Subject: Gripper for filled ice cream cones

Hello,

We are a start-up building robot cells that move filled soft-ice cones from the filler to the packer. We need a pneumatic soft-finger gripper that lifts four cones at once, 60 a year. The first cells go to dairies this spring, and their crews must be able to wash and repair the tool themselves.

The cones stand in two rows of two, 75 mm apart along a row. Our carrier is not made yet, so you may set the distance between rows, up to 130 mm. The wafer is 75 mm high with a 59 mm rim. Below the rim its cup tapers from 55.2 mm diameter, 69 mm above the foot, to 48.4 mm at 47 mm. The ice cream is up to 62 mm wide and its peak stands 140 mm above the foot. Nothing may touch it or drip on it, and the wafer must not crack. Cones weigh 60 to 100 g today. Rate each place for 200 g in a 2 g lift, gravity included, wet or dry.

The wrist is ISO 9409-1-50-4-M6 and must stay at least 120 mm above the peaks. The tool may reach 260 mm below the wrist face, cover 220 x 280 mm apart from its hose, and weigh 3 kg empty. Our controller has one 6 mm air line, from -70 to +100 kPa. Opening or closing should take at most 0.5 s.

It works between -10 and 60 °C and is hosed down between shifts. People will lean on the middle of its side with 150 N, downwards or sideways. Fingers should last two million picks, and changing one must not mean teaching the robot again.

Our maker is a small machine and sheet-metal shop with a rubber press. It can have hard tooling ready for one shape only, and one fitter assembles everything.

Regards

**Design reasoning**

**1. What the cone allows**

The only place to hold is the tapered cup under the rim. A 200 g cone at 2 g asks 0.2 × 2 × 9.81 = 3.9 N. The cup widens upwards at 8.8°, so a cone that slides down wedges itself between the fingers.

Each finger therefore ends in a crescent lip, 15 mm high, that lies on the cup from 49.5 to 64.5 mm above the foot. The rim starts at 69 mm, so a cone that slips 4.5 mm comes to rest on the lips. A flat fingertip would touch the round wafer along one line and load it there.

**2. Eight fingers among four cones**

Each cone gets two opposed fingers, centred 44 mm from its axis. The choice is their direction.

- **Along the row:** a 27 mm wide finger mount starts 30.5 mm from its cone's axis. Between two cones 75 − 2 × 30.5 = 14 mm remains, where two mounts need 54 mm.
- **Straight across the row:** opened 20 mm, a fingertip's back lies about 65.5 mm from its cone's axis. Two rows back to back then need at least 131 mm with no gap, over the 130 mm limit.
- **Three fingers per cone:** that makes twelve to wash and change. Even with one of each three turned away from the next cone, the other two stand only 75 − 2 × 44 × cos 60° = 31 mm from the neighbour's, and their 44 mm long mounts overlap.
- **Two on a diagonal, 51° to the row:** the innermost fingers pass partly beside each other. The rows can stand 116 mm apart, with about 8 mm between those fingers at the working opening. An opening lip passes the next ice cream by about 4 mm.

The diagonal wins. The finger's flat inner side, its belly, stands 35 mm from the axis, 4 mm off the widest ice cream.

**3. A finger that bends both ways on one air line**

Three hollow ribs on the back form a bellows. Pressure lengthens the ribbed side and the finger curls inwards; vacuum folds the ribs and spreads it. There is no pivot to wash or grease.

- The material is food-grade silicone of 80 Shore A, with 2 mm walls.
- Along the bellows the belly is crowned to 6 mm, so that it swells towards the ice cream by only about 1.5 mm.
- I estimate 3.8 N at the lip at 80 kPa. The lever from mount to lip is 70 mm, so the bellows gives 0.26 N m.
- With a wet friction of 0.4, a pair holds 2 × 3.8 × (0.4 × cos 8.8° + sin 8.8°) = 4.2 N against 3.9 N. Dry, at 0.8, it holds 7.2 N.
- The working vacuum is −57 kPa, for an opening of about 20 mm. At −70 kPa it is 22 to 24 mm, and the innermost fingers only just clear each other at the upper figure.

**4. Holding rubber so that it can be changed**

Bonding silicone to metal would scrap the metal with every worn finger. Instead the finger's root has a flange, which lies in the pocket of an aluminium collar. A cap closes the pocket metal to metal, so the squeeze is fixed: flange and bead are 3.2 mm high and go into 2.5 mm, which is 22%. A spigot on the cap fills the root and keeps the flange from creeping out.

Collar, finger and cap make one module, which is leak-tested before it goes on the tool.

**5. A roof over the ice cream**

The modules hang under a stainless tray, which keeps fittings, tubes and their drips away from the food. Its underside is 143 mm above the cones' feet, 3 mm over the peaks.

- Folding up all four sides would need a segmented punch and still leave four corners to weld. A channel with two bends needs only plain folds, and two flat end walls are welded in.
- The rear wall is open at both lower corners, 10 x 6 mm each. The tray runs dry when the robot tips the tool back.
- Weld studs carry the tray, so the standoffs need no holes in its floor.
- Every hole in the floor is sealed: a bonded seal under each module screw, and the fitting's own ring above an O-ring round the port.

**6. One hose to eight fingers**

Seven push-in tees split the line in three steps. A drilled manifold would be one more part to mill, plug and seal, while the crews can replace a tee or a tube from stock. The tees hang on their tubes just below the level of the adapter plate, and the 49 mm between tray and plate gives room for the 17 mm high fittings, the arching tubes and the tees.

**7. Wrist high, tool light**

With the plate straight on the robot flange, the wrist would be 74.5 mm above the peaks. A 65 mm shaft raises that to 139.5 mm.

- **Bending:** 150 N on the tray's side, 95 mm out, gives 14.3 N m. At the shaft's flatted and tapped lower end (section modulus about 196 mm³) that is 73 N/mm². The screw's pull adds 6,700 / 86 = 78 N/mm², together 151 N/mm² against a yield of about 190 N/mm² for stainless 303. A sideways push gives 150 × 99 = 14.9 N m at the clamp's lower edge, or 69 N/mm² in the full 13 mm.
- **Joints:** two flats key each end in a 4 mm deep socket, and an axial M6 at 8 N m pulls it down with roughly 6.7 kN. The lower end face starts to open on one side at about 6,700 N × 165 mm³ / 74 mm² = 15 N m, only 5% above the load on a rough preload. The pull must be measured, or the end face widened. A clamp braces the upper end.
- **Plate:** 116 x 156 x 9 mm in aluminium 6061-T6. In stainless it would add about 0.8 kg and take the tool past 3 kg.

**8. Taking the tray off without losing the taught picks**

The tray comes off by four plate screws and the hose, and all modules then lie open from above. Two seats in the plate, one round and one slotted, set it back with 0.05 mm play at each side. The other two seats are wide, so they do not fight the first pair.

**Making 60 a year with one mould**

- **Finger, 480 a year:** the one shape that gets hard tooling. Two a day suit a single cavity. One rounded core forms the whole inside, and the finger is blown off it, stretching about 18% in girth.
- **Collar and cap, 480 each:** milled from 6061 and black anodised.
- **Tray and walls:** laser-cut 304 sheet, 1.5 mm, with two bends in the tray; TIG welded and passivated.
- **Shaft and standoffs:** turned from stainless 303, flats milled.
- **Flange, plate and shaft clamp:** the flange is turned and then milled, the other two are milled. All are 6061, clear anodised.
- **Bought:** tees, straight fittings, 6 x 4 polyurethane tube, O-rings, bonded seals, studs, screws and dowel.

**Putting it together**

1. Weld studs and end walls into the channel; passivate.
2. Work each finger's flange up through its collar, fit the cap and four screws, and leak-test.
3. Lay in the O-rings. Screw the modules under the tray, inner ones first, then drive the fittings from above.
4. Screw the standoffs onto the studs and push in the tree of tees and tubes.
5. Press the dowel into the flange and screw the shaft to it. Slide on the clamp, screw it down and tighten its pinch screw, then fit the plate.
6. Bolt this mount to the wrist with a long key through the plate's four 11 mm holes.
7. Lift the tray into its seats, drive the plate screws and connect the hose. All screws get thread lock.
8. Raise the pressure from 20 kPa until real cones hold without cracks.

**Check against the brief**

| Target | Verdict |
|---|---|
| Four cones, 75 mm pitch, rows up to 130 mm | Met: 116 mm |
| 200 g at 2 g | To be tested: 4.2 N wet against 3.9 N |
| Ice cream untouched | To be tested: 3 mm over the peak; beside it 4 mm at rest, about 2.5 mm under pressure |
| No drips | To be tested: every floor hole is sealed |
| No cracked wafers | To be tested |
| Wrist 120 mm above peaks | Met: 139.5 mm |
| 260 mm below wrist | Met: 230 mm |
| 220 x 280 mm | Met: 190 x 250 mm, fingers open |
| 3 kg | Met: about 2.3 kg, estimated |
| Wrist and air line | Met: four M6 on 50 mm, 31.5 mm spigot, 6 mm pin; one 6 mm hose, −57 to +80 kPa |
| 0.5 s stroke | To be tested: about 0.3 s estimated through 1.5 m of hose |
| −10 to 60 °C, washing | To be tested on seals and tubes |
| 150 N on the side | To be tested: the shaft stays below yield, but its lower joint and the thin floor round the standoffs need a trial; work out the floor's stress first, and thicken it if it yields |
| Two million picks | To be tested |
| No new teaching | To be tested: 0.05 mm play at each side for the tray, about 0.25 mm for a new module, plus the moulding spread; the cell's allowed pick error is still to be asked |
| Repair by the crew | To be tested: a module comes off by one fitting and two screws |
| One hard tool | Met: only the finger is moulded |
| One fitter | To be tested: one hand must hold the tray while the other drives its screws |

Still open before release:

- **Finger life:** the webs inside the tip stretch an estimated 28% at 100 kPa, close to the 30% I assume they can stand. Fatigue data must confirm that, or the webs need reshaping.
- **Side moves:** a pair gives way by about 1 mm per 0.4 N. Sideways acceleration should stay under 1 g with 100 g cones, and 0.5 g with 200 g. Even that moves the cone 2.5 mm, the whole gap to the belly; the buyer must name the robot's acceleration.
- **Shared air:** one torn finger weakens all eight, and without air the grip is gone. Can the buyer's controller stop the robot when pressure falls?
- **Tight tubes:** those to the fingers arch on about 15 mm, where 18 mm would be kinder. If the tube's rated radius is larger, the tees must move.
- **Twist:** the shaft's end faces hold about 4 N m. A push of 150 N only 4 / 150 = 0.027 m off the middle can turn them through the play of the flats, and the picks must then be checked. The joint needs a dowel or closer flats.

design.py (build123d, millimetres) builds the pieces and their assembly, and ends with product, the parts list, where each made piece names the folder of its shop programs. Its other words: bodies: what moves as one, the first standing still; joins: how the copies of a body hold; joints: a tree, each at 0 in the pose drawn; after: joints that move first; loose: taken away before the rest moves; order: each copy with the way it comes from, and how far; show: about six seconds of the product at work; stands: false if it is held, hung or bolted down; mounted: what a wall, door or bench holds; along: threaded on before the wire is fixed; prop: only held or worked on; flexes: a piece that bends as the hinge; hosted: borne by the machine named in part_of; part_of: the larger machine; carries: the load of its use; yearly: how many are made in a year; spec: the ratings, loads, sizes and flows of such a product; drives: what moves each axis; tools: tool points with their payload; harnesses: wires and cables with their ends, holds and runs, cut to length. Part 1 of 2:

FILE: design.py
"""Pneumatic soft gripper that lifts four ice cream cones between eight silicone bellows fingers."""

import functools
import math

from build123d import *


# Threads: major diameter: (pitch, clearance hole)
G18 = 9.73  # pipe thread G1/8
THREADS = {2.5: (0.45, 2.9), 4: (0.7, 4.5), 5: (0.8, 5.5), 6: (1, 6.6), G18: (0.907, 10.2)}
# Screw heads: diameter, height, key
SCREW_HEADS = {
    ("ISO4762", 5): (8.5, 5, 4), ("ISO4762", 6): (10, 6, 5),
    ("ISO7380", 2.5): (4.7, 1.4, 1.5), ("ISO7380", 4): (7.6, 2.2, 2.5), ("ISO7380", 5): (9.5, 2.75, 3),
}
DRILL_POINT = 140
EDGE = 0.3  # broken edges
LEAD_IN = 0.5
FIT = 0.05  # play at each side of pilots
SLIDE_FIT = 0.02  # taken off a turned diameter that goes into an H7 bore

# Layout: four cones, each between two fingers that stand on a diagonal
CONE_PITCH = 75
ROW_PITCH = 116  # the two innermost fingers stand back to back, and open freely up to the controller's full vacuum
PAIR_ANGLE = -51  # an opening lip passes 4 mm beside the next cone's ice cream
MODULE_R = 44  # from a cone's axis to the middle of a finger module; the belly stands 4 mm off the ice cream
TRAY_Z = 143  # from the cones' feet to the underside of the tray
WITHDRAW = 100  # stroke that takes the fingers clear of the ice cream

# Tray: a folded channel with two end walls welded in
TRAY_W, TRAY_H = 190, 36
TRAY_D = 250
SHEET = 1.5
BEND_R = 2
WALL_SET = 11  # the end walls stand back from the channel's ends
WALL_GAP = 0.3  # weld gap at each side
SIDE_CORNER = 8  # the side walls' upper corners are cut off
WALL_HOLE_D, WALL_HOLE_PITCH, WALL_HOLE_DROP = 3.2, 65, 5
STITCH_L, STITCH_LEG, STITCH_RIPPLES = 25, 1.6, 10  # the weld beads on the outside of an end wall
STITCH_PITCH, STITCH_Z = 70, 21  # three along the floor, one in each upright corner
# Both lower corners of the rear wall are open: after washing, the robot tips the tool back and the tray runs dry
DRAIN_W, DRAIN_H, DRAIN_R = 10, 6, 4

# Standoffs and adapter plate
FRAME_SCREW = 5
STANDOFF_D, STANDOFF_L, STANDOFF_X = 9, 51, 89
STANDOFF_Y, STANDOFF_TAP, FRAME_SCREW_L = 135, 12, 16
SPANNER, SPANNER_Z, SPANNER_L = 8, 14, 6  # flats on a standoff
STUD_L, STUD_FLANGE, STUD_FLANGE_T, STUD_NECK = 10, 6.5, 1, 2  # weld studs to ISO 13918 PT leave the floor smooth over the food
STUD_RECESS = STUD_FLANGE + 0.5
PLATE_W, PLATE_T, PLATE_R = 116, 9, 8
PLATE_D = 156
# The tray comes off by the four plate screws, and all modules then lie open from above. One round seat and one
# slotted seat in the plate set it back in the same place; the other two seats are wide
SEAT_DEPTH, SEAT_D, SEAT_WIDE = 2, STANDOFF_D + 2 * FIT, 11
FEED_X, TIE_Y, TIE_SPAN = 16, 71, 11  # a cable tie through two holes holds the supply hose
PLATE_Z = TRAY_Z + SHEET + STANDOFF_L - SEAT_DEPTH

# Shaft: at each end a screw draws its face onto the floor of a socket, and two flats key it there.
# Both screws are tightened to 8 N m before the picks are taught, and stay shut in service; the faces then hold 4 N m without slip
SHAFT_D = 13
SHAFT_L = 65  # from the plate to the robot flange
SOCKET_W, SOCKET_DEPTH, SOCKET_R = 10, 4, 2.5
FLATS, FLAT_L = SOCKET_W - 2 * FIT, 4.5
SHAFT_SCREW, SHAFT_SCREW_L, SHAFT_TAP = 6, 16, 13
SHAFT_Z = PLATE_Z + PLATE_T
FLANGE_Z = SHAFT_Z + SHAFT_L

# Shaft clamp: it braces the shaft against bending. The shaft centres it, and its foot is screwed down afterwards
CLAMP_H, CLAMP_HUB = 22, 22
CLAMP_FOOT_L, CLAMP_FOOT_W, CLAMP_FOOT_T = 54, 14, 8
CLAMP_SCREW_PITCH = 40
CLAMP_LUG, CLAMP_LUG_R, CLAMP_R = 17, 2, 4.5
CLAMP_SLIT, CLAMP_RELIEF_Z = 1.5, 8.5
PINCH_Y, PINCH_Z = 10.5, 16
PINCH_BORE_D, PINCH_BORE_DEPTH = 9, 5  # the pinch screw's head is sunk, out of the way of the key for the wrist screws

# Robot flange to ISO 9409-1-50-4-M6
FLANGE_D, FLANGE_T = 66, 12
WRIST_PCD, WRIST_SCREW, WRIST_SCREW_L = 50, 6, 12
WRIST_SPIGOT_D, WRIST_SPIGOT_H = 31.5, 3
WRIST_PIN_D, WRIST_PIN_L = 6, 16  # pressed in from the chamfered back face, until the ram seats on it
WRIST_PIN_HOLE = 5.98  # press fit
WRIST_BORE_D, WRIST_BORE_DEPTH = 11, 6.6

# Finger module: its origin is the middle of the cap's pad, and +x points away from the cone
PAD_W, PAD_L, PAD_H = 23, 36, 2.5
CAP_W, CAP_L, CAP_R, CAP_T = 26, 43, 2.5, 2
COLLAR_W, COLLAR_L, COLLAR_R, COLLAR_H = 27, 44, 3, 12
COLLAR_TOP = -PAD_H - CAP_T
COLLAR_END = COLLAR_TOP - COLLAR_H
MOUTH_RIM, MOUTH_R = 1.2, 5  # width and corner radius of the collar's lower face
COVE_R, COVE_DROP = 10, 1.5  # the hollow flank; its centre lies below the lower face
CAP_SCREW, CAP_SCREW_L, CAP_SCREW_X, CAP_SCREW_Y = 2.5, 8, 21, 38  # the screws fill their threads down to the flank
MODULE_SCREW, MODULE_SCREW_L, MODULE_SCREW_PITCH, MODULE_TAP = 4, 8, 23, 7.6
PORT, PORT_TAP = G18, 6.5  # the fitting goes through the tray's floor and seals on top of it
SEAL_WASHER = (4.5, 7, 1)  # bore, outside, thickness of the bonded seal under each module screw
PILOT_H = 1
SPIGOT_END = -11
RING_BORE, RING_CORD = 13, 1.5  # O-ring round the port, between pad and tray
GROOVE_TRACK, GROOVE_W, GROOVE_DEPTH = RING_BORE + RING_CORD, 2, 1.15

# Finger
NECK_W, NECK_L, NECK_R = 18, 35, 8
ROOT_FLANGE, ROOT_FLANGE_T, ROOT_ROOM = 2, 2.5, 0.8
BEAD_W, BEAD_H = 1.6, 0.7  # sealing bead over the collar's ledge, drawn free; the cap squeezes it and the flange by 22%
ROOT_TOP = COLLAR_TOP - PILOT_H
BELLY = -NECK_W / 2
FINGER_L, LIP_H = 77, 15
FINGER_END = COLLAR_END - FINGER_L
LIP_TOP = FINGER_END + LIP_H
RIBS, RIB_PITCH, RIB_FIRST = 3, 13.5, -24
RIB_CREST, RIB_HALF, RIB_WIDEST = 13, 18.5, 1
RIB_START, RIB_TUCK = 3, 2  # a rib starts so far behind the belly, and so much narrower at each side
RIB_SHOULDER, RIB_CROWN = (4.5, 1.5), 1  # its outline falls back so far at the shoulder and at half its width
RIB_MID_H, RIB_SIDE_H, RIB_EDGE, RIB_ROOT = 11, 6, 1.5, 1.2
# One rounded core forms the inside: a chamber in each rib, and one wide throat under each groove, so that the
# whole wall is free to stretch, by 18% in girth, when the finger is blown off it
FINGER_WALL, THROAT_R = 2, 2
BELLY_WALL, BELLY_CROWN, BELLY_RAMP = 6, 27, 7  # along the bellows the belly is crowned inside, so that it swells by 1.5 mm only
# Six tapered prongs on the core's end hollow the tip and draw straight out of their cells; the webs between them keep it flat
CELLS, CELL_PITCH, CELL_TOP_W, CELL_END_W, CELL_EDGE = 6, 5.4, 3.9, 3.5, 0.5
WEB_R, WEB_RISE = 4, 3  # each web's upper edge is a hollow round, which runs into the belly's crown and rises so far up the back
FINGER_HALF, BELLY_EDGE, BACK_EDGE = 17.5, 2.5, 2
SPINE_TOP, SPINE_BACK, SPINE_EDGE = -19, 6, 2  # the spine's back is the floor of the grooves
TIP_TOP = RIB_FIRST - (RIBS - 1) * RIB_PITCH
TIP_R = 30  # the tip's back is one arc, which runs on round the wings of the lip
TIP_BACK = [(TIP_TOP, 8.2), (LIP_TOP, 5), (FINGER_END - 1, 1.5)]  # height, x
WING_HALF, WING_END_HALF, WING_SWEEP, WING_CORNER = 24, 15, 60, 2.5
WING_FRONT, WING_ANGLE = -24, 50  # each wing reaches so far round the cup
# The finger curls along its bellows; its bend is given as the swing of the chord from the collar's mouth to the tip:
# 22 to 24 mm out at -70 kPa, 20 mm out at the working -57 kPa, and with no cone 20 mm in at +100 kPa, just before a pair meets
BEND_AT = (0, 0, COLLAR_END)
BEND_OUT, BEND_OPEN, BEND_IN = 18, 15, 15

# Push-in fittings for 6 x 4 tube, each drawn in one with its release collars
TUBE_D, TUBE_BORE = 6, 4
FITTING_SEAT_D, FITTING_SEAT_H, FITTING_D, FITTING_H = 13.5, 5, 11.8, 17
FITTING_THREAD_L, FITTING_KEY, FITTING_INSERT = 6, 4, 15
TEE_D, TEE_ARM, TEE_INSERT = 10, 16, 12  # miniature series
TEE_SEAM, TEE_PAD = 0.3, 4.5  # the mould's seam round the middle, and the flat pad beside it
RELEASE_D, RELEASE_T, RELEASE_NECK, RELEASE_OUT = 9.6, 1.5, 8, 2.5  # the release collar at each socket

# Air tree: a row tee stands between two modules, a branch tee between two row tees, and the feed tee
ROWS = [(1, 3, 0), (2, 4, 0), (7, 5, 180), (8, 6, 180)]  # module at the tee's left, at its right, the tee's turn
TEE_Z = PLATE_Z - TEE_D / 2 - 0.5
BRANCH_SHIFT = 4  # a branch tee stands nearer its outer row, so that the feed tee lies clear of the inner row's tee
BRANCH_DIP, BRANCH_LOOP = 30, (82, 0, TEE_Z - 16)  # the right branch loops to the feed tee below the rim
HOSE_END, HOSE_END_ANGLE = (165, 90, TRAY_Z + 99), 40
# Free lengths: each tube is cut longer by the depth of its two sockets
FINGER_TUBE_L, LEFT_BRANCH_L, RIGHT_BRANCH_L = 39.6, 11.7, 140
OUTER_ROW_L, INNER_ROW_L = (ROW_PITCH / 2 - 2 * TEE_ARM + way * BRANCH_SHIFT for way in (-1, 1))
HOSE_TO_TIE, HOSE_FROM_TIE = 17, 185

# The work: a wafer cone (radius, height) and its filling, which is drawn above the rim only
CUP_LOW, CUP_HIGH = (24.2, 47), (27.6, 69)
CONE_FOOT_R, CONE_STEM, CONE_RIM_R, CONE_H = 13.8, (17.8, 39), 29.5, 75
WAFER, EMBOSS = 2, 0.4
CUP_RINGS, CUP_CROSSES = (48, 61), 10
CREAM = [(0, 27), (4, 30), (14, 31), (26, 30.5), (40, 27), (47, 21.5), (53, 15.5), (58, 9), (62, 5), (65, 3)]  # height, radius
CREAM_COIL, CREAM_START, CREAM_FLUTES, CREAM_SECTIONS = 23, 55, 5, 40
CREAM_FOLD, CREAM_FLUTE = 0.17, 0.012  # depths, as shares of the radius
CREAM_SLUMP = 24  # below this height they fade out

UP = (Align.CENTER, Align.CENTER, Align.MIN)
DOWN = (Align.CENTER, Align.CENTER, Align.MAX)


def grid(x, y):
    return [(i * x / 2, j * y / 2) for j in (-1, 1) for i in (-1, 1)]


def polar(r, angle):
    return r * math.cos(math.radians(angle)), r * math.sin(math.radians(angle))


CONES = grid(CONE_PITCH, ROW_PITCH)
STANDOFFS = grid(STANDOFF_X, STANDOFF_Y)
MODULES = [Pos(x, y, TRAY_Z) * Rot(0, 0, PAIR_ANGLE + turn) * Pos(MODULE_R, 0, 0) for x, y in CONES for turn in (0, 180)]
CAP_SCREWS = grid(CAP_SCREW_X, CAP_SCREW_Y)
MODULE_SCREWS = [(0, side * MODULE_SCREW_PITCH / 2) for side in (-1, 1)]
TIE_HOLES = [(FEED_X + side * TIE_SPAN / 2, TIE_Y) for side in (-1, 1)]
PLATE_HOLES = STANDOFFS + TIE_HOLES
CLAMP_SCREWS = [(side * CLAMP_SCREW_PITCH / 2, 0) for side in (-1, 1)]
WRIST_SCREWS = [polar(WRIST_PCD / 2, 45 + 90 * k) for k in range(4)]
KEY_HOLE_D = 11  # each wrist screw goes in through the plate on a straight key
WRIST_PIN = (0, WRIST_PCD / 2)
WALL_HOLES = [(side * WALL_HOLE_PITCH / 2, TRAY_H - WALL_HOLE_DROP) for side in (-1, 1)]
RIB_HEIGHTS = [RIB_FIRST - k * RIB_PITCH for k in range(RIBS)]
SOCKET = (SHAFT_D + 2 * FIT, SOCKET_W, SOCKET_R)
POCKET_OFFSET = ROOT_FLANGE + ROOT_ROOM
COVE_OFFSET = math.sqrt(COVE_R**2 - COVE_DROP**2)


def tap_drill(d):
    return round(20 * (d - THREADS[d][0])) / 20


def drilled_depth(d, depth):
    """Depth of a blind tap hole to the drill's tip."""
    return depth + 1.5 * THREADS[d][0] + 0.1 + tap_drill(d) / 2 / math.tan(math.radians(DRILL_POINT / 2))


def blind_thread(d, depth):
    """The room of a blind tapped hole, down from z = 0."""
    r, tip = tap_drill(d) / 2, drilled_depth(d, depth)
    with BuildPart(mode=Mode.PRIVATE) as hole:
        with BuildSketch(Plane.XZ):
            Polygon((0, 0), (0, -tip), (r, r / math.tan(math.radians(DRILL_POINT / 2)) - tip), (r, -depth), (d / 2, -depth), (d / 2, 0), align=None)
        revolve(axis=Axis.Z)
    return hole.part


def neck_size(grow):
    """Width, length and corner radius of the finger's neck, grown all round."""
    return NECK_W + 2 * grow, NECK_L + 2 * grow, NECK_R + grow


def mouth_size(grow):
    """The same for the outline of the collar's lower face."""
    return *neck_size(MOUTH_RIM + grow)[:2], MOUTH_R + grow


def level(part, z):
    return part.edges().filter_by(lambda e: abs(e.bounding_box().min.Z - z) < 0.01 and abs(e.bounding_box().max.Z - z) < 0.01)


def cup_radius(z):
    return CUP_LOW[0] + (z - CUP_LOW[1]) * (CUP_HIGH[0] - CUP_LOW[0]) / (CUP_HIGH[1] - CUP_LOW[1])


def channel_section(inset, gap=0):
    """The tray's cross-section: its outside, or its inside at an inset of one sheet."""
    with BuildSketch(mode=Mode.PRIVATE) as section:
        with Locations((0, inset)):
            Rectangle(TRAY_W - 2 * (inset + gap), TRAY_H - inset, align=(Align.CENTER, Align.MIN))
        fillet(section.vertices().group_by(Axis.Y)[0], BEND_R + SHEET - inset)
    return section.sketch


def floor_holes():
    """x, y and diameter of each hole in the tray's floor"""
    holes = []
    for module in MODULES:
        for spot, d in [((0, 0), THREADS[PORT][1]), *((s, THREADS[MODULE_SCREW][1]) for s in MODULE_SCREWS)]:
            at = (module * Pos(*spot)).position
            holes.append((at.X, at.Y, d))
    return holes


def make_tray():
    with BuildPart() as tray:
        with BuildSketch(Plane.XZ):
            add(channel_section(0))
            add(channel_section(SHEET), mode=Mode.SUBTRACT)
        extrude(amount=TRAY_D / 2, both=True)
        with BuildSketch():
            for x, y, d in floor_holes():
                with Locations((x, y)):
                    Circle(d / 2)
        extrude(amount=SHEET, mode=Mode.SUBTRACT)
        with BuildSketch(Plane.YZ):
            with Locations(*WALL_HOLES):
                Circle(WALL_HOLE_D / 2)
            with Locations((-TRAY_D / 2, TRAY_H), (TRAY_D / 2, TRAY_H)):
                RegularPolygon(SIDE_CORNER, 4)
        extrude(amount=TRAY_W / 2, both=True, mode=Mode.SUBTRACT)
    return tray.part


def make_end_wall():
    with BuildPart() as wall:
        with BuildSketch():
            add(channel_section(SHEET, WALL_GAP))
            with Locations(*WALL_HOLES):
                Circle(WALL_HOLE_D / 2, mode=Mode.SUBTRACT)
        extrude(amount=SHEET)
    return wall.part


def make_drain_wall():
    with BuildPart() as wall:
        add(make_end_wall())
        with BuildSketch():
            with Locations(*[(side * (TRAY_W / 2 - SHEET), SHEET) for side in (-1, 1)]):
                RectangleRounded(2 * DRAIN_W, 2 * DRAIN_H, DRAIN_R)
        extrude(amount=SHEET, mode=Mode.SUBTRACT)
    return wall.part


def make_weld_bead():
    """The filler of one rippled stitch, along x in the corner between +y and +z."""
    step, dip = STITCH_L / STITCH_RIPPLES, 0.75 * STITCH_LEG
    with BuildPart() as bead:
        with BuildSketch():
            with BuildLine():
                for x in (k * step - STITCH_L / 2 for k in range(STITCH_RIPPLES)):
                    ThreePointArc((x, dip), (x + step / 2, STITCH_LEG), (x + step, dip))
                Polyline((STITCH_L / 2, dip), (STITCH_L / 2, 0), (-STITCH_L / 2, 0), (-STITCH_L / 2, dip))
            make_face()
        revolve(axis=Axis.X, revolution_arc=90)
    return bead.part


def make_weld_stud():
    with BuildPart() as stud:
        Cylinder(STUD_FLANGE / 2, STUD_FLANGE_T, align=UP)
        Cylinder(FRAME_SCREW / 2 - EDGE, STUD_NECK, align=UP)
        with Locations((0, 0, STUD_NECK)):
            Cylinder(FRAME_SCREW / 2, STUD_L - STUD_NECK, align=UP)
        chamfer(level(stud, STUD_L), LEAD_IN)
    return stud.part


def make_standoff():
    with BuildPart() as standoff:
        Cylinder(STANDOFF_D / 2, STANDOFF_L, align=UP)
        chamfer(standoff.edges().filter_by(GeomType.CIRCLE), EDGE)
        with Locations(Pos(0, 0, STANDOFF_L), Rot(180, 0, 0)):
            add(blind_thread(FRAME_SCREW, STANDOFF_TAP), mode=Mode.SUBTRACT)
        Cylinder(STUD_RECESS / 2, STUD_NECK, align=UP, mode=Mode.SUBTRACT)
        with BuildSketch(Plane.XY.offset(SPANNER_Z)):
            with GridLocations(0, SPANNER + STANDOFF_D, 1, 2):
                Rectangle(STANDOFF_D, STANDOFF_D)
        extrude(amount=SPANNER_L, mode=Mode.SUBTRACT)
    return standoff.part


def standoff_seats():
    with BuildSketch(mode=Mode.PRIVATE) as seats:
        with Locations(STANDOFFS[0]):
            Circle(SEAT_D / 2)
        with Locations(STANDOFFS[2]):
            SlotOverall(SEAT_WIDE, SEAT_D, rotation=90)
        with Locations(*STANDOFFS[1::2]):
            Circle(SEAT_WIDE / 2)
    return seats.sketch


def make_adapter_plate():
    with BuildPart() as plate:
        with BuildSketch():
            RectangleRounded(PLATE_W, PLATE_D, PLATE_R)
        extrude(amount=PLATE_T)
        with BuildSketch(Plane.XY.offset(PLATE_T)):
            RectangleRounded(*SOCKET)
        extrude(amount=-SOCKET_DEPTH, mode=Mode.SUBTRACT)
        extrude(standoff_seats(), amount=SEAT_DEPTH, mode=Mode.SUBTRACT)
        chamfer(level(plate, 0) + level(plate, PLATE_T), EDGE)
        with Locations(*PLATE_HOLES):
            Hole(THREADS[FRAME_SCREW][1] / 2)
        with Locations(*WRIST_SCREWS):
            Hole(KEY_HOLE_D / 2)
        Hole(THREADS[SHAFT_SCREW][1] / 2)
    return plate.part


def make_shaft():
    length = SHAFT_L + 2 * SOCKET_DEPTH
    with BuildPart() as shaft:
        Cylinder((SHAFT_D - SLIDE_FIT) / 2, length, align=UP)
        chamfer(shaft.edges().filter_by(GeomType.CIRCLE), EDGE)
        with BuildSketch(Plane.XY, Plane.XY.offset(length - FLAT_L)):
            with GridLocations(0, FLATS + SHAFT_D, 1, 2):
                Rectangle(SHAFT_D, SHAFT_D)
        extrude(amount=FLAT_L, mode=Mode.SUBTRACT)
        with Locations(Pos(0, 0, length), Rot(180, 0, 0)):
            add(blind_thread(SHAFT_SCREW, SHAFT_TAP), mode=Mode.SUBTRACT)
    return shaft.part


def clamp_outline(with_foot):
    with BuildSketch(mode=Mode.PRIVATE) as outline:
        Circle(CLAMP_HUB / 2)
        Rectangle(CLAMP_HUB, CLAMP_LUG, align=(Align.CENTER, Align.MIN))
        fillet(outline.vertices().group_by(Axis.Y)[-1], CLAMP_LUG_R)
        if with_foot:
            SlotOverall(CLAMP_FOOT_L, CLAMP_FOOT_W)
            fillet(outline.vertices().filter_by(lambda v: abs(v.X) < CLAMP_HUB / 2 + 1 and math.isclose(abs(v.Y), CLAMP_FOOT_W / 2)), CLAMP_R)
    return outline.sketch


def make_shaft_clamp():
    """Slit hub on a two-bolt foot; a cross cut frees both jaws from the foot, whose face is z = 0."""
    with BuildPart() as clamp:
        extrude(clamp_outline(False), amount=CLAMP_H)
        extrude(clamp_outline(True), amount=CLAMP_FOOT_T)
        with Locations((0, 0, CLAMP_H)):
            CounterSinkHole(SHAFT_D / 2, SHAFT_D / 2 + LEAD_IN, counter_sink_angle=90)
        with Locations((0, 0, CLAMP_RELIEF_Z)):
            Box(CLAMP_HUB, CLAMP_LUG, CLAMP_SLIT, align=(Align.CENTER, Align.MIN, Align.MIN), mode=Mode.SUBTRACT)
        with Locations(*CLAMP_SCREWS):
            Hole(THREADS[FRAME_SCREW][1] / 2)
        Box(CLAMP_SLIT, CLAMP_LUG, CLAMP_H, align=(Align.CENTER, Align.MIN, Align.MIN), mode=Mode.SUBTRACT)
        for d, way in ((THREADS[FRAME_SCREW][1], 1), (FRAME_SCREW, -1)):
            with BuildSketch(Plane.YZ):
                with Locations((PINCH_Y, PINCH_Z)):
                    Circle(d / 2)
            extrude(amount=way * CLAMP_HUB / 2, mode=Mode.SUBTRACT)
        with BuildSketch(Plane.YZ.offset(CLAMP_HUB / 2)):
            with Locations((PINCH_Y, PINCH_Z)):
                Circle(PINCH_BORE_D / 2)
        extrude(amount=-PINCH_BORE_DEPTH, mode=Mode.SUBTRACT)
    return clamp.part


def make_robot_flange():
    with BuildPart() as flange:
        Cylinder(FLANGE_D / 2, FLANGE_T, align=UP)
        chamfer(flange.edges().filter_by(GeomType.CIRCLE), LEAD_IN)
        Cylinder((WRIST_SPIGOT_D - SLIDE_FIT) / 2, FLANGE_T + WRIST_SPIGOT_H, align=UP)
        chamfer(level(flange, FLANGE_T + WRIST_SPIGOT_H), LEAD_IN)
        with BuildSketch():
            RectangleRounded(*SOCKET)
        extrude(amount=SOCKET_DEPTH, mode=Mode.SUBTRACT)
        chamfer(level(flange, 0).filter_by(lambda e: e.length < SHAFT_D), EDGE)
        with Locations(Pos(0, 0, FLANGE_T + WRIST_SPIGOT_H), *[Pos(x, y) * Rot(180, 0, 0) for x, y in WRIST_SCREWS]):
            CounterBoreHole(THREADS[WRIST_SCREW][1] / 2, WRIST_BORE_D / 2, WRIST_BORE_DEPTH)
        with Locations(*CLAMP_SCREWS):
            Hole(FRAME_SCREW / 2)
        with Locations(WRIST_PIN):
            Hole(WRIST_PIN_HOLE / 2)
    return flange.part


def make_collar():
    """Holds the finger's root flange in a pocket; its flank is a cove that narrows toward the finger."""
    with BuildPart() as collar:
        with BuildSketch(Plane.XY.offset(COLLAR_TOP)):
            RectangleRounded(COLLAR_W, COLLAR_L, COLLAR_R)
        extrude(amount=-COLLAR_H)
        with BuildSketch(Plane.XY.offset(COLLAR_END - COVE_DROP), mode=Mode.PRIVATE) as track:
            RectangleRounded(*mouth_size(COVE_OFFSET))
        path = track.sketch.wire()
        with BuildSketch(Plane(path @ 0, x_dir=(0, 0, -1), z_dir=path % 0)):
            Circle(COVE_R)
        sweep(path=path, mode=Mode.SUBTRACT)
        with BuildSketch(Plane.XY.offset(COLLAR_TOP)):
            RectangleRounded(*neck_size(0))
        extrude(amount=-COLLAR_H, mode=Mode.SUBTRACT)
        with BuildSketch(Plane.XY.offset(COLLAR_TOP)):
            RectangleRounded(*neck_size(POCKET_OFFSET))
        extrude(amount=-PILOT_H - ROOT_FLANGE_T, mode=Mode.SUBTRACT)
        mouth, seat, top = collar.faces().filter_by(Plane.XY).sort_by(Axis.Z)
        chamfer(top.edges() + seat.inner_wires()[0].edges() + mouth.inner_wires()[0].edges(), EDGE)
        with Locations(*CAP_SCREWS):
            Hole(CAP_SCREW / 2)
    return collar.part


def make_ported_cap():
    """Closes the finger: a pad against the tray, a pilot into the collar and a spigot into the finger's root."""
    with BuildPart() as cap:
        with BuildSketch():
            SlotOverall(PAD_L, PAD_W, rotation=90)
        extrude(amount=-PAD_H)
        with BuildSketch(Plane.XY.offset(-PAD_H)):
            RectangleRounded(CAP_W, CAP_L, CAP_R)
        extrude(amount=-CAP_T)
        with BuildSketch(Plane.XY.offset(COLLAR_TOP)):
            RectangleRounded(*neck_size(POCKET_OFFSET - FIT))
        extrude(amount=-PILOT_H)
        chamfer(level(cap, ROOT_TOP), EDGE)
        with BuildSketch(Plane.XY.offset(ROOT_TOP)):
            RectangleRounded(*neck_size(-FINGER_WALL))
        extrude(amount=SPIGOT_END - ROOT_TOP)
        chamfer(level(cap, SPIGOT_END), LEAD_IN)
        with BuildSketch():
            Circle((GROOVE_TRACK + GROOVE_W) / 2)
            Circle((GROOVE_TRACK - GROOVE_W) / 2, mode=Mode.SUBTRACT)
        extrude(amount=-GROOVE_DEPTH, mode=Mode.SUBTRACT)
        CounterBoreHole(tap_drill(PORT) / 2, PORT / 2, PORT_TAP)
        with Locations(*MODULE_SCREWS):
            add(blind_thread(MODULE_SCREW, MODULE_TAP), mode=Mode.SUBTRACT)
        with Locations(*CAP_SCREWS):
            Hole(THREADS[CAP_SCREW][1] / 2)
    return cap.part


def spine_section(belly, back, half, edge):
    """A flat belly and a crowned back."""
    side = (belly + back) / 2
    hull = back + (back - side) / 15
    with BuildSketch(mode=Mode.PRIVATE) as section:
        with BuildLine():
            FilletPolyline((side, half), (belly, half), (belly, -half), (side, -half), radius=edge)
            Bezier((side, -half), (hull, -half), (hull, -0.6 * half), (hull, 0.6 * half), (hull, half), (side, half))
        make_face()
    return section.sketch


def rib_plan(inset):
    start, crest, half = BELLY + RIB_START + inset, RIB_CREST - inset, RIB_HALF - inset
    with BuildSketch(mode=Mode.PRIVATE) as plan:
        with BuildLine():
            flank = [(start, half - RIB_TUCK), (RIB_WIDEST, half), (crest - RIB_SHOULDER[0], half - RIB_SHOULDER[1]), (crest - RIB_CROWN, half / 2)]
            Spline(*[(x, -y) for x, y in flank], (crest, 0), *flank[::-1])
            Line(flank[0], (start, RIB_TUCK - half))
        make_face()
    return plan.sketch


def rib(spine, wall, blend):
    """One fold of the bellows, a D in plan and a lens from behind, blended into the spine; with a wall, the chamber in it."""
    half, mid, side = RIB_HALF + 1 - wall, RIB_MID_H / 2 - wall, RIB_SIDE_H / 2 - 0.7 * wall
    with BuildPart(mode=Mode.PRIVATE) as lens:
        with BuildSketch(Plane.YZ):
            with BuildLine():
                for way in (1, -1):
                    ThreePointArc((way * half, way * side), (0, way * mid), (-way * half, way * side))
                    Line((way * half, -side), (way * half, side))
            make_face()
        extrude(amount=2 * RIB_CREST, both=True)
    with BuildPart(mode=Mode.PRIVATE) as root:
        extrude(spine, amount=RIB_MID_H, both=True)
        add(lens.part)
        fillet(root.edges().filter_by(lambda e: abs(e.center().X) < RIB_CREST and side + 0.1 < abs(e.center().Z) < mid + 0.1), blend)
        extrude(rib_plan(wall + RIB_EDGE + EDGE), amount=RIB_PITCH / 2, both=True, mode=Mode.INTERSECT)
    with BuildPart(mode=Mode.PRIVATE) as fold:
        extrude(rib_plan(wall), amount=RIB_MID_H, both=True)
        add(lens.part, mode=Mode.INTERSECT)
        fillet(fold.edges().sort_by(SortBy.LENGTH)[-2:], RIB_EDGE)
        add(root.part)
    return fold.part


def tip_back(wall):
    """The leaning round that forms the tip's back, or its inside."""
    with BuildPart(mode=Mode.PRIVATE) as body:
        for z, back in TIP_BACK:
            with BuildSketch(Plane.XY.offset(z)):
                with BuildLine():
                    arc = CenterArc((back - TIP_R, 0), TIP_R - wall, -90, 180)
                    Line(arc @ 0, arc @ 1)
                make_face()
        loft()
    return body.part


def finger_tip():
    """The long smooth tip, which ends in a crescent lip under the cone's rim."""
    with BuildPart(mode=Mode.PRIVATE) as relief:
        with BuildSketch(Plane.XY.offset(LIP_TOP)):
            with Locations((BELLY + BELLY_EDGE, 0)):
                Rectangle(MODULE_R, 2 * MODULE_R, align=(Align.MAX, Align.CENTER))
            add(spine_section(BELLY, SPINE_BACK, FINGER_HALF, BELLY_EDGE), mode=Mode.SUBTRACT)
        extrude(amount=MODULE_R)
        fillet(level(relief, LIP_TOP).filter_by(lambda e: math.hypot(e.center().X - BELLY, e.center().Y) < FINGER_HALF), WING_CORNER)
    with BuildPart(mode=Mode.PRIVATE) as tip:
        add(tip_back(0))
        with BuildSketch(Plane.YZ) as outline:
            with BuildLine():
                Polyline((0, TIP_TOP - 1), (FINGER_HALF, TIP_TOP - 1), (FINGER_HALF, LIP_TOP), (WING_HALF, LIP_TOP))
                RadiusArc((WING_HALF, LIP_TOP), (WING_END_HALF, FINGER_END), WING_SWEEP)
                Line((WING_END_HALF, FINGER_END), (0, FINGER_END))
                mirror(about=Plane.YZ)
            make_face()
            fillet(outline.vertices().filter_by(lambda v: abs(v.X) > 1 and v.Y < LIP_TOP + 1), WING_CORNER)
        extrude(amount=MODULE_R, both=True, mode=Mode.INTERSECT)
        back = tip.faces().sort_by(Axis.X).filter_by(GeomType.BSPLINE)[-1]
        fillet(back.edges().filter_by(lambda e: e.center().Z < TIP_TOP - 2), BACK_EDGE)
        add(relief.part, mode=Mode.SUBTRACT)
        with BuildSketch() as plan:
            with Locations((-MODULE_R, 0)):
                Polygon((0, 0), polar(2 * MODULE_R, -WING_ANGLE), polar(2 * MODULE_R, WING_ANGLE), align=None)
            split(bisect_by=Plane.YZ.offset(WING_FRONT))
            fillet(plan.vertices().group_by(Axis.X)[0], 2 * WING_CORNER)
        extrude(amount=2 * FINGER_END, mode=Mode.INTERSECT)
        with Locations((-MODULE_R, 0, FINGER_END)):
            radii = [cup_radius(TRAY_Z + z) + EMBOSS / 4 for z in (FINGER_END, LIP_TOP + 1)]
            Cone(*radii, LIP_TOP + 1 - FINGER_END, align=UP, rotation=(0, 0, 180), mode=Mode.SUBTRACT)
    return tip.part


@functools.cache
def finger_skin():
    spine = spine_section(BELLY, SPINE_BACK, FINGER_HALF, BELLY_EDGE)
    with BuildPart(mode=Mode.PRIVATE) as skin:
        with BuildSketch(Plane.XY.offset(SPINE_TOP)):
            add(spine)
        extrude(amount=TIP_TOP - 1 - SPINE_TOP)
        fillet(level(skin, SPINE_TOP), SPINE_EDGE)
        add(finger_tip())
        with Locations(*[(0, 0, z) for z in RIB_HEIGHTS]):
            add(rib(spine, 0, RIB_ROOT))
        with BuildSketch(Plane.XY.offset(ROOT_TOP)):
            RectangleRounded(*neck_size(-FIT))
        extrude(amount=RIB_FIRST - ROOT_TOP)
        with BuildSketch(Plane.XY.offset(ROOT_TOP)):
            RectangleRounded(*neck_size(ROOT_FLANGE))
        extrude(amount=-ROOT_FLANGE_T)
        with BuildSketch(Plane.XY.offset(ROOT_TOP)):
            RectangleRounded(*neck_size((ROOT_FLANGE + BEAD_W) / 2))
            RectangleRounded(*neck_size((ROOT_FLANGE - BEAD_W) / 2), mode=Mode.SUBTRACT)
        extrude(amount=BEAD_H)
        fillet(level(skin, ROOT_TOP + BEAD_H), LEAD_IN)
    return skin.part


def tip_cells():
    """The prongs of the core"""
    end = FINGER_END + FINGER_WALL
    with BuildPart(mode=Mode.PRIVATE) as cells:
        with BuildSketch(Plane.YZ.offset(BELLY + FINGER_WALL)) as comb:
            for y in (CELL_PITCH * (k - (CELLS - 1) / 2) for k in range(CELLS)):
                Polygon((y - CELL_TOP_W / 2, TIP_TOP), (y - CELL_END_W / 2, end), (y + CELL_END_W / 2, end), (y + CELL_TOP_W / 2, TIP_TOP), align=None)
            fillet(comb.vertices().group_by(Axis.Y)[0], RIB_EDGE)
        extrude(amount=TIP_R)
        add(tip_back(FINGER_WALL), mode=Mode.INTERSECT)
        fillet(cells.edges().filter_by(lambda e: e.center().Z < TIP_TOP - 1) - cells.edges().filter_by(Axis.X), CELL_EDGE)
    return cells.part


@functools.cache
def finger_room():
    """The air space: root opening, a chamber in each rib, the throat that links them, and the cells of the tip"""
    floor, pad, webs = BELLY + FINGER_WALL, BELLY + BELLY_WALL, TIP_TOP - RIB_PITCH / 2
    throat = spine_section(floor, SPINE_BACK - FINGER_WALL, FINGER_HALF - FINGER_WALL, THROAT_R)
    with BuildPart(mode=Mode.PRIVATE) as belly:
        with BuildSketch(Plane.XZ):
            Polygon((floor, SPIGOT_END), (floor, webs), (pad + 1, webs + BELLY_RAMP), (pad + 1, SPIGOT_END - BELLY_RAMP), align=None)
        extrude(amount=FINGER_HALF, both=True)
        with BuildSketch():
            with Locations((pad - BELLY_CROWN, 0)):
                Circle(BELLY_CROWN)
        extrude(amount=FINGER_END, mode=Mode.INTERSECT)
    with BuildPart(mode=Mode.PRIVATE) as room:
        with BuildSketch(Plane.XY.offset(webs)):
            add(throat)
        extrude(amount=RIB_FIRST - webs)
        with Locations(*[(0, 0, z) for z in RIB_HEIGHTS]):
            add(rib(throat, FINGER_WALL, THROAT_R))
        with BuildSketch(Plane.XZ):
            with Locations((pad + WEB_R, webs + FINGER_L / 2)):
                SlotOverall(FINGER_L, 2 * WEB_R, rotation=90)
            with Locations((pad + WEB_R, webs + WEB_RISE)):
                Rectangle(NECK_W, FINGER_L, align=(Align.MIN, Align.MIN))
        revolve(axis=Axis((pad - BELLY_CROWN, 0, 0), (0, 0, 1)), mode=Mode.INTERSECT)
        with BuildSketch(Plane.XY.offset(ROOT_TOP)):
            RectangleRounded(*neck_size(-FINGER_WALL))
        extrude(amount=RIB_FIRST - ROOT_TOP)
        add(tip_cells())
        add(belly.part, mode=Mode.SUBTRACT)
    return room.part


def make_finger():
    with BuildPart() as finger:
        add(finger_skin())
        add(finger_room(), mode=Mode.SUBTRACT)
    return finger.part


def make_o_ring():
    """Laid into the cap's groove; the tray squeezes it by 23% and it fills 77%, but it is drawn round"""
    with BuildPart() as ring:
        Torus(GROOVE_TRACK / 2, RING_CORD / 2)
    return ring.part


def make_air_fitting():
    """Straight push-in fitting, driven by a key in its bore; it seats on z = 0 with its own sealing ring."""
    with BuildPart() as fitting:
        Cylinder(FITTING_D / 2, FITTING_H - RELEASE_OUT, align=UP)
        chamfer(level(fitting, FITTING_H - RELEASE_OUT), LEAD_IN)
        Cylinder(FITTING_SEAT_D / 2, FITTING_SEAT_H, align=UP)
        Cylinder(PORT / 2, FITTING_THREAD_L, align=DOWN)
        chamfer(level(fitting, -FITTING_THREAD_L), LEAD_IN)
        with Locations((0, 0, FITTING_H)):
            Cylinder(RELEASE_NECK / 2, RELEASE_OUT, align=DOWN)
            Cylinder(RELEASE_D / 2, RELEASE_T, align=DOWN)
            Cylinder(TUBE_D / 2, FITTING_INSERT, align=DOWN, mode=Mode.SUBTRACT)
        with BuildSketch():
            RegularPolygon(FITTING_KEY / 2, 6, major_radius=False)
        extrude(amount=FITTING_THREAD_L, both=True, mode=Mode.SUBTRACT)
    return fitting.part


def make_tee():
    """Push-in union tee: the run lies along x, the branch points to +y."""
    arms = [Plane((0, 0, 0), z_dir=way) for way in ((1, 0, 0), (-1, 0, 0), (0, 1, 0))]
    with BuildPart() as tee:
        with Locations(arms[0]):
            Cylinder(TEE_D / 2, 2 * (TEE_ARM - RELEASE_OUT))
            chamfer(tee.edges().filter_by(GeomType.CIRCLE), EDGE)
            Cylinder((TEE_D + TEE_SEAM) / 2, TEE_SEAM)
        Box(TEE_PAD, TEE_D / 2 + TEE_SEAM, TEE_PAD, align=(Align.MIN, Align.MAX, Align.CENTER))
        with Locations(arms[2]):
            Cylinder(TEE_D / 2 - 0.1, TEE_ARM - RELEASE_OUT, align=UP)
        with Locations(*[arm.offset(TEE_ARM) for arm in arms]):
            Cylinder(RELEASE_NECK / 2, RELEASE_OUT, align=DOWN)
            Cylinder(RELEASE_D / 2, RELEASE_T, align=DOWN)
            Cylinder(TUBE_D / 2, TEE_INSERT, align=DOWN, mode=Mode.SUBTRACT)
        with Locations(arms[0]):
            Cylinder(TUBE_BORE / 2 + 0.2, 2 * TEE_ARM, mode=Mode.SUBTRACT)
        with Locations(arms[2]):
            Cylinder(TUBE_BORE / 2, TEE_ARM, align=UP, mode=Mode.SUBTRACT)
    return tee.part


def make_screw(standard, d, length):
    """Socket screw; the head bears on z = 0."""
    across, high, key = SCREW_HEADS[standard, d]
    with BuildPart() as screw:
        Cylinder(across / 2, high, align=UP)
        fillet(level(screw, high), (0.85 if standard == "ISO7380" else 0.1) * high)
        Cylinder(d / 2, length, align=DOWN)
        chamfer(level(screw, -length), 0.1 * d)
        with BuildSketch(Plane.XY.offset(high)):
            RegularPolygon(key / 2, 6, major_radius=False)
        extrude(amount=-0.55 * high, mode=Mode.SUBTRACT)
    return screw.part


def make_washer(bore, outside, thick):
    with BuildPart() as washer:
        Cylinder(outside / 2, thick, align=UP)
        Hole(bore / 2)
    return washer.part


def make_wrist_pin():
    with BuildPart() as pin:
        Cylinder(WRIST_PIN_D / 2, WRIST_PIN_L, align=UP)
        chamfer(pin.edges().filter_by(GeomType.CIRCLE), LEAD_IN)
    return pin.part


def make_wafer_cone():
    rim = (CONE_H - CUP_HIGH[1]) / 2
    low, high = CUP_RINGS
    with BuildPart(mode=Mode.PRIVATE) as cross:
        with BuildSketch(Plane.YZ):
            with Locations((0, (low + high) / 2)):
                for slant in (-45, 45):
                    Rectangle(math.sqrt(2) * (high - low), 1, rotation=slant)
        extrude(amount=CONE_RIM_R)
        with BuildSketch(Plane.YZ):
            Polygon(*[(cup_radius(z) + side * EMBOSS / 2, z) for z, side in ((low, -1), (low, 1), (high, 1), (high, -1))], align=None)
        revolve(axis=Axis.Z, mode=Mode.INTERSECT)
    with BuildPart() as cone:
        with BuildSketch(Plane.XZ):
            with BuildLine():
                Polyline((0, 0), (CONE_FOOT_R - 1, 0), (CONE_FOOT_R, 1), CONE_STEM)
                RadiusArc(CONE_STEM, CUP_LOW, -10)
                Line(CUP_LOW, CUP_HIGH)
                ThreePointArc(CUP_HIGH, (CONE_RIM_R, CONE_H - rim), (CUP_HIGH[0], CONE_H))
                Polyline((CUP_HIGH[0], CONE_H), (CUP_HIGH[0] - WAFER, CONE_H), (CUP_LOW[0] - WAFER, CUP_LOW[1]), (CONE_STEM[0] - WAFER, CONE_STEM[1] + WAFER), (CONE_FOOT_R - WAFER, WAFER), (0, WAFER), (0, 0))
            make_face()
            with Locations(*[(cup_radius(z), z) for z in CUP_RINGS]):
                Ellipse(EMBOSS, 2 * EMBOSS)
        revolve(axis=Axis.Z)
        with PolarLocations(0, CUP_CROSSES, start_angle=180 / CUP_CROSSES):
            add(cross.part)
    return cone.part


def make_ice_cream():
    """A fluted rope of soft ice, coiled up to a peak: a notched section that turns as it rises."""
    with BuildPart() as cream:
        for k in range(CREAM_SECTIONS + 1):
            z = CREAM[-1][0] * k / CREAM_SECTIONS
            (z0, r0), (z1, r1) = next(pair for pair in zip(CREAM, CREAM[1:]) if z <= pair[1][0])
            radius, relief = r0 + (r1 - r0) * (z - z0) / (z1 - z0), min(z / CREAM_SLUMP, 1) ** 2
            points = []
            for angle in range(135, 495, 15):
                turn = math.radians(angle + CREAM_START + 360 * z / CREAM_COIL)
                dip = CREAM_FOLD * math.cos(turn / 2) ** 12 + CREAM_FLUTE * (1 + math.cos(math.radians(CREAM_FLUTES * angle) + z / 2))
                points.append(polar(radius * (1 - relief * dip), angle))
            with BuildSketch(Plane.XY.offset(z)):
                make_face(Edge.make_spline(points, periodic=True, parameters=list(range(len(points) + 1))))
        loft()
    return cream.part

ROW_SPOTS = [(MODULES[a - 1].position + MODULES[b - 1].position) / 2 for a, b, _ in ROWS]
BRANCH_SPOTS = [(ROW_SPOTS[k] + ROW_SPOTS[k + 2]) / 2 + Vector(0, way * BRANCH_SHIFT) for k, way in enumerate((-1, 1))]
TEES = [
    *[Pos(spot.X, spot.Y, TEE_Z) * Rot(0, 0, turn) for spot, (_, _, turn) in zip(ROW_SPOTS, ROWS)],
    *[Pos(spot.X, spot.Y, TEE_Z) * Rot(0, dip, -90) for spot, dip in zip(BRANCH_SPOTS, (BRANCH_DIP, 0))],
    Pos(FEED_X, BRANCH_SPOTS[1].Y, TEE_Z),
]
TEE_PORTS = {"left": (-1, 0, 0), "right": (1, 0, 0), "branch": (0, 1, 0)}

FLIP = Rot(180, 0, 0)
CLAMP_AT = Pos(0, 0, FLANGE_Z) * Rot(0, 180, 0)
WALLS = [Rot(0, 0, a) * Pos(0, WALL_SET + SHEET - TRAY_D / 2, TRAY_Z) * Rot(90, 0, 0) for a in (0, 180)]
STITCHES = [
    *[Pos(k * STITCH_PITCH, SHEET, SHEET) for k in (-1, 0, 1)],
    *[Pos(side * (TRAY_W / 2 - SHEET), STITCH_Z, SHEET) * Rot(0, 0, side * 90) for side in (-1, 1)],
]
SHAFT_SCREWS = [Pos(0, 0, PLATE_Z) * FLIP, Pos(0, 0, FLANGE_Z + FLANGE_T + WRIST_SPIGOT_H - WRIST_BORE_DEPTH)]

if __name__ == "__main__":
    tray, end_wall, standoff, plate, shaft = make_tray(), make_end_wall(), make_standoff(), make_adapter_plate(), make_shaft()
    clamp, flange, collar, cap, finger = make_shaft_clamp(), make_robot_flange(), make_collar(), make_ported_cap(), make_finger()
    o_ring, fitting, tee, cone, cream = make_o_ring(), make_air_fitting(), make_tee(), make_wafer_cone(), make_ice_cream()
    drain_wall, bead, stud, frame_screw = make_drain_wall(), make_weld_bead(), make_weld_stud(), make_screw("ISO4762", FRAME_SCREW, FRAME_SCREW_L)
    cap_screw, module_screw = make_screw("ISO7380", CAP_SCREW, CAP_SCREW_L), make_screw("ISO7380", MODULE_SCREW, MODULE_SCREW_L)
    shaft_screw, wrist_screw = make_screw("ISO4762", SHAFT_SCREW, SHAFT_SCREW_L), make_screw("ISO4762", WRIST_SCREW, WRIST_SCREW_L)
    seal_washer, wrist_pin = make_washer(*SEAL_WASHER), make_wrist_pin()
    assembly = Compound(children=[
        Pos(0, 0, TRAY_Z) * tray,  # Tray-1
        WALLS[0] * end_wall,  # End wall-1
        WALLS[1] * drain_wall,  # Drain wall-1
        *[wall * place * bead for wall in WALLS for place in STITCHES],  # Weld bead
        *[Pos(x, y, TRAY_Z + SHEET) * stud for x, y in STANDOFFS],  # Weld stud
        *[Pos(x, y, TRAY_Z + SHEET) * standoff for x, y in STANDOFFS],  # Standoff
        Pos(0, 0, PLATE_Z) * plate,  # Adapter plate-1
        *[Pos(x, y, SHAFT_Z) * frame_screw for x, y in STANDOFFS],  # Plate screw, thread lock
        Pos(0, 0, SHAFT_Z - SOCKET_DEPTH) * shaft,  # Shaft-1
        *[place * shaft_screw for place in SHAFT_SCREWS],  # Shaft screw, thread lock
        CLAMP_AT * clamp,  # Shaft clamp-1
        *[CLAMP_AT * Pos(x, y, CLAMP_FOOT_T) * frame_screw for x, y in CLAMP_SCREWS],  # Clamp screw, thread lock
        CLAMP_AT * Pos(CLAMP_HUB / 2 - PINCH_BORE_DEPTH, PINCH_Y, PINCH_Z) * Rot(0, 90, 0) * frame_screw,  # Pinch screw, thread lock-1
        Pos(0, 0, FLANGE_Z) * flange,  # Robot flange-1
        *[Pos(x, y, FLANGE_Z + WRIST_BORE_DEPTH) * FLIP * wrist_screw for x, y in WRIST_SCREWS],  # Wrist screw, thread lock
        Pos(*WRIST_PIN, FLANGE_Z) * wrist_pin,  # Wrist pin-1
        *[m * collar for m in MODULES],  # Collar
        *[m * finger for m in MODULES],  # Finger
        *[m * cap for m in MODULES],  # Ported cap
        *[m * Pos(x, y, -PAD_H) * cap_screw for m in MODULES for x, y in CAP_SCREWS],  # Cap screw, thread lock
        *[m * Pos(0, 0, -GROOVE_DEPTH / 2) * o_ring for m in MODULES],  # O-ring
        *[m * Pos(0, 0, SHEET) * fitting for m in MODULES],  # Air fitting
        *[m * Pos(x, y, SHEET) * seal_washer for m in MODULES for x, y in MODULE_SCREWS],  # Sealing washer
        *[m * Pos(x, y, SHEET + SEAL_WASHER[2]) * module_screw for m in MODULES for x, y in MODULE_SCREWS],  # Module screw, thread lock
        *[place * tee for place in TEES],  # Tee
        *[Pos(x, y) * cone for x, y in CONES],  # Wafer cone
        *[Pos(x, y, CONE_H) * cream for x, y in CONES],  # Ice cream
    ])


def point(place, at=(0, 0, 0)):
    return [round(v, 3) for v in (place * Pos(*at)).position]


def direction(place, along):
    return [round(v, 5) for v in (place * Pos(*along)).position - place.position]


def copies(name, count, batch=1):
    return [f"{name}-{(batch - 1) * count + k}" for k in range(1, count + 1)]


def put(names, side, travel):
    return {"put": [names] if isinstance(names, str) else names, "from": side, "travel": travel}


def tee_port(k, port):
    along = TEE_PORTS[port]
    return {"on": f"Tee-{k}", "by": "fitting", "at": point(TEES[k - 1], [TEE_ARM * v for v in along]), "out": direction(TEES[k - 1], along)}


def module_port(k):
    return {"on": f"Air fitting-{k}", "by": "fitting", "at": point(MODULES[k - 1], (0, 0, SHEET + FITTING_H)), "out": ABOVE}


def tube(name, start, end, length, *points):
    return {"name": name, "after": "Tee-7", "ends": {"a": start, "b": end}, "runs": [["a", length, *points, "b"]],
            "cables": [{"kind": "black PU hose 6x4", "d": TUBE_D, "from": "a", "to": "b"}]}


def bend(angle):
    """One air line moves all fingers alike."""
    return {f"finger {k}": angle for k in FINGERS}


LIP_CONTACT = (cup_radius(TRAY_Z + (LIP_TOP + FINGER_END) / 2) - MODULE_R, 0, (LIP_TOP + FINGER_END) / 2)
ABOVE, BELOW = [0, 0, 1], [0, 0, -1]
FINGERS = range(1, len(MODULES) + 1)
INNER_FIRST = sorted(FINGERS, key=lambda k: math.hypot(*point(MODULES[k - 1])[:2]))

product = {
    "name": "Pneumatic soft finger gripper for four ice cream cones",
    "yearly": 60,
    "part_of": "pick-and-place robot",
    "stands": False,
    "mounted": ["Robot flange-1"],
    "pieces": {
        "Tray": {"folder": "tray", "material": "stainless steel 304", "finish": "stainless steel"},
        "End wall": {"folder": "end_wall", "material": "stainless steel 304", "finish": "stainless steel"},
        "Drain wall": {"folder": "drain_wall", "material": "stainless steel 304", "finish": "stainless steel"},
        "Standoff": {"folder": "standoff", "material": "stainless steel 303", "finish": "stainless steel"},
        "Adapter plate": {"folder": "adapter_plate", "material": "aluminium 6061-T6", "finish": "aluminium"},
        "Shaft": {"folder": "shaft", "material": "stainless steel 303", "finish": "stainless steel"},
        "Shaft clamp": {"folder": "shaft_clamp", "material": "aluminium 6061-T6", "finish": "aluminium"},
        "Robot flange": {"folder": "robot_flange", "material": "aluminium 6061-T6", "finish": "aluminium"},
        "Collar": {"folder": "collar", "material": "aluminium 6061-T6", "finish": "black anodised"},
        "Ported cap": {"folder": "ported_cap", "material": "aluminium 6061-T6", "finish": "black anodised"},
        "Finger": {"folder": "finger", "material": "silicone", "finish": "#14209a rubber"},  # food grade, 80 Shore A
        "Weld bead": {"bought": "TIG filler rod ER308L, 1.6 mm, drawn as laid", "material": "stainless steel 304", "finish": "stainless steel", "grams": 0.3},
        "Weld stud": {"bought": "weld stud M5 x 10, ISO 13918 PT, stainless A2-50", "material": "stainless steel 304", "finish": "stainless steel", "grams": 1.4,
                      "threads": [{"male": True, "d": FRAME_SCREW, "pitch": THREADS[FRAME_SCREW][0], "from": [0, 0, STUD_NECK], "to": [0, 0, STUD_L]}]},
        "Sealing washer": {"bought": "bonded seal M4, 4.5 x 7 x 1, self-centring, stainless ring with food-grade FKM lip", "material": "stainless steel 316", "finish": "stainless steel", "grams": 0.15},
        # The tool is shaken at every pick: all screws and standoffs go in with a removable thread lock approved for food machinery
        "Plate screw, thread lock": {"bought": "ISO4762 M5x16", "material": "stainless steel 304", "finish": "stainless steel"},
        "Clamp screw, thread lock": {"bought": "ISO4762 M5x16", "material": "stainless steel 304", "finish": "stainless steel"},
        "Pinch screw, thread lock": {"bought": "ISO4762 M5x16", "material": "stainless steel 304", "finish": "stainless steel"},
        "Shaft screw, thread lock": {"bought": "ISO4762 M6x16", "material": "stainless steel 304", "finish": "stainless steel"},
        "Wrist screw, thread lock": {"bought": "ISO4762 M6x12", "material": "stainless steel 304", "finish": "stainless steel", "hosted": True},
        "Cap screw, thread lock": {"bought": "ISO7380 M2.5x8", "material": "stainless steel 304", "finish": "stainless steel"},
        "Module screw, thread lock": {"bought": "ISO7380 M4x8", "material": "stainless steel 304", "finish": "stainless steel"},
        "Wrist pin": {"bought": "ISO2338 6x16", "material": "stainless steel 304", "finish": "stainless steel"},
        "O-ring": {"bought": "O-ring 13 x 1.5, food-grade silicone", "material": "silicone", "finish": "#b04a28 rubber", "grams": 0.2},
        "Air fitting": {"bought": "push-in pneumatic fitting G1/8, 6 mm tube, straight, round with hexagon socket, 10 bar", "material": "brass", "finish": "nickel", "grams": 14,
                        "threads": [{"male": True, "d": PORT, "pitch": THREADS[PORT][0], "from": [0, 0, 0], "to": [0, 0, -FITTING_THREAD_L]}]},
        "Tee": {"bought": "push-in pneumatic union tee, 6 mm tube, -1 to 10 bar", "material": "PBT-GF30", "finish": "#d8d8dc plastic", "grams": 4},
        "Wafer cone": {"bought": "flat-bottomed wafer cone", "material": "wafer", "finish": "#f08a14 plastic", "grams": 6, "prop": True},
        "Ice cream": {"bought": "soft ice cream", "material": "ice cream", "finish": "#f0ead8 plastic", "grams": 80, "prop": True},
    },
    "bodies": {
        "frame": ["Robot flange-1"],
        **{f"finger {k}": [f"Finger-{k}"] for k in FINGERS},
        "cones": copies("Wafer cone", 4) + copies("Ice cream", 4),
    },
    "joins": [
        # TIG: stitches outside hold each wall; inside, an unbroken seal weld closes floor seam and uprights
        *[[wall, "Tray-1", "weld"] for wall in ("End wall-1", "Drain wall-1")],
        *[[bead, "Tray-1", "weld"] for bead in copies("Weld bead", 2 * len(STITCHES))],
        *[[stud, "Tray-1", "weld"] for stud in copies("Weld stud", 4)],  # capacitor discharge, through a template
        ["Shaft-1", "Shaft clamp-1", "clamp"],
        ["Wrist pin-1", "Robot flange-1", "press"],
        *[[cream, cone, "rests"] for cream, cone in zip(copies("Ice cream", 4), copies("Wafer cone", 4))],
    ],
    "joints": [
        # No pin and no stop: the bellows bends, and the controller's pressure ends its range
        *[{"name": f"finger {k}", "type": "hinge", "on": "frame", "moves": f"finger {k}", "flexes": f"Finger-{k}",
           "at": point(module, BEND_AT), "axis": direction(module, (0, 1, 0)), "range": [-BEND_OUT, BEND_IN]} for k, module in zip(FINGERS, MODULES)],
        # No axis of the tool: the cones stay standing and the robot lifts the opened fingers off them
        {"name": "set down", "type": "slide", "on": "frame", "moves": "cones", "at": [0, 0, 0], "axis": BELOW, "range": [0, WITHDRAW],
         "loose": True, "after": bend(-BEND_OPEN)},
    ],
    # Each bellows is its own actuator, fed through its cap. The lip, 70 mm from the collar, presses with 3.8 N at the
    # working 80 kPa and 4.7 N at 100 kPa. All eight take 0.45 l of free air a full stroke: 0.3 s through 1.5 m of hose.
    # The force falls toward the ends of the range; the rating is that at the cone
    "drives": [{"joint": f"finger {k}", "by": [f"Ported cap-{k}", f"Finger-{k}"], "rated": 0.26, "peak": 0.32, "speed": 85} for k in FINGERS],
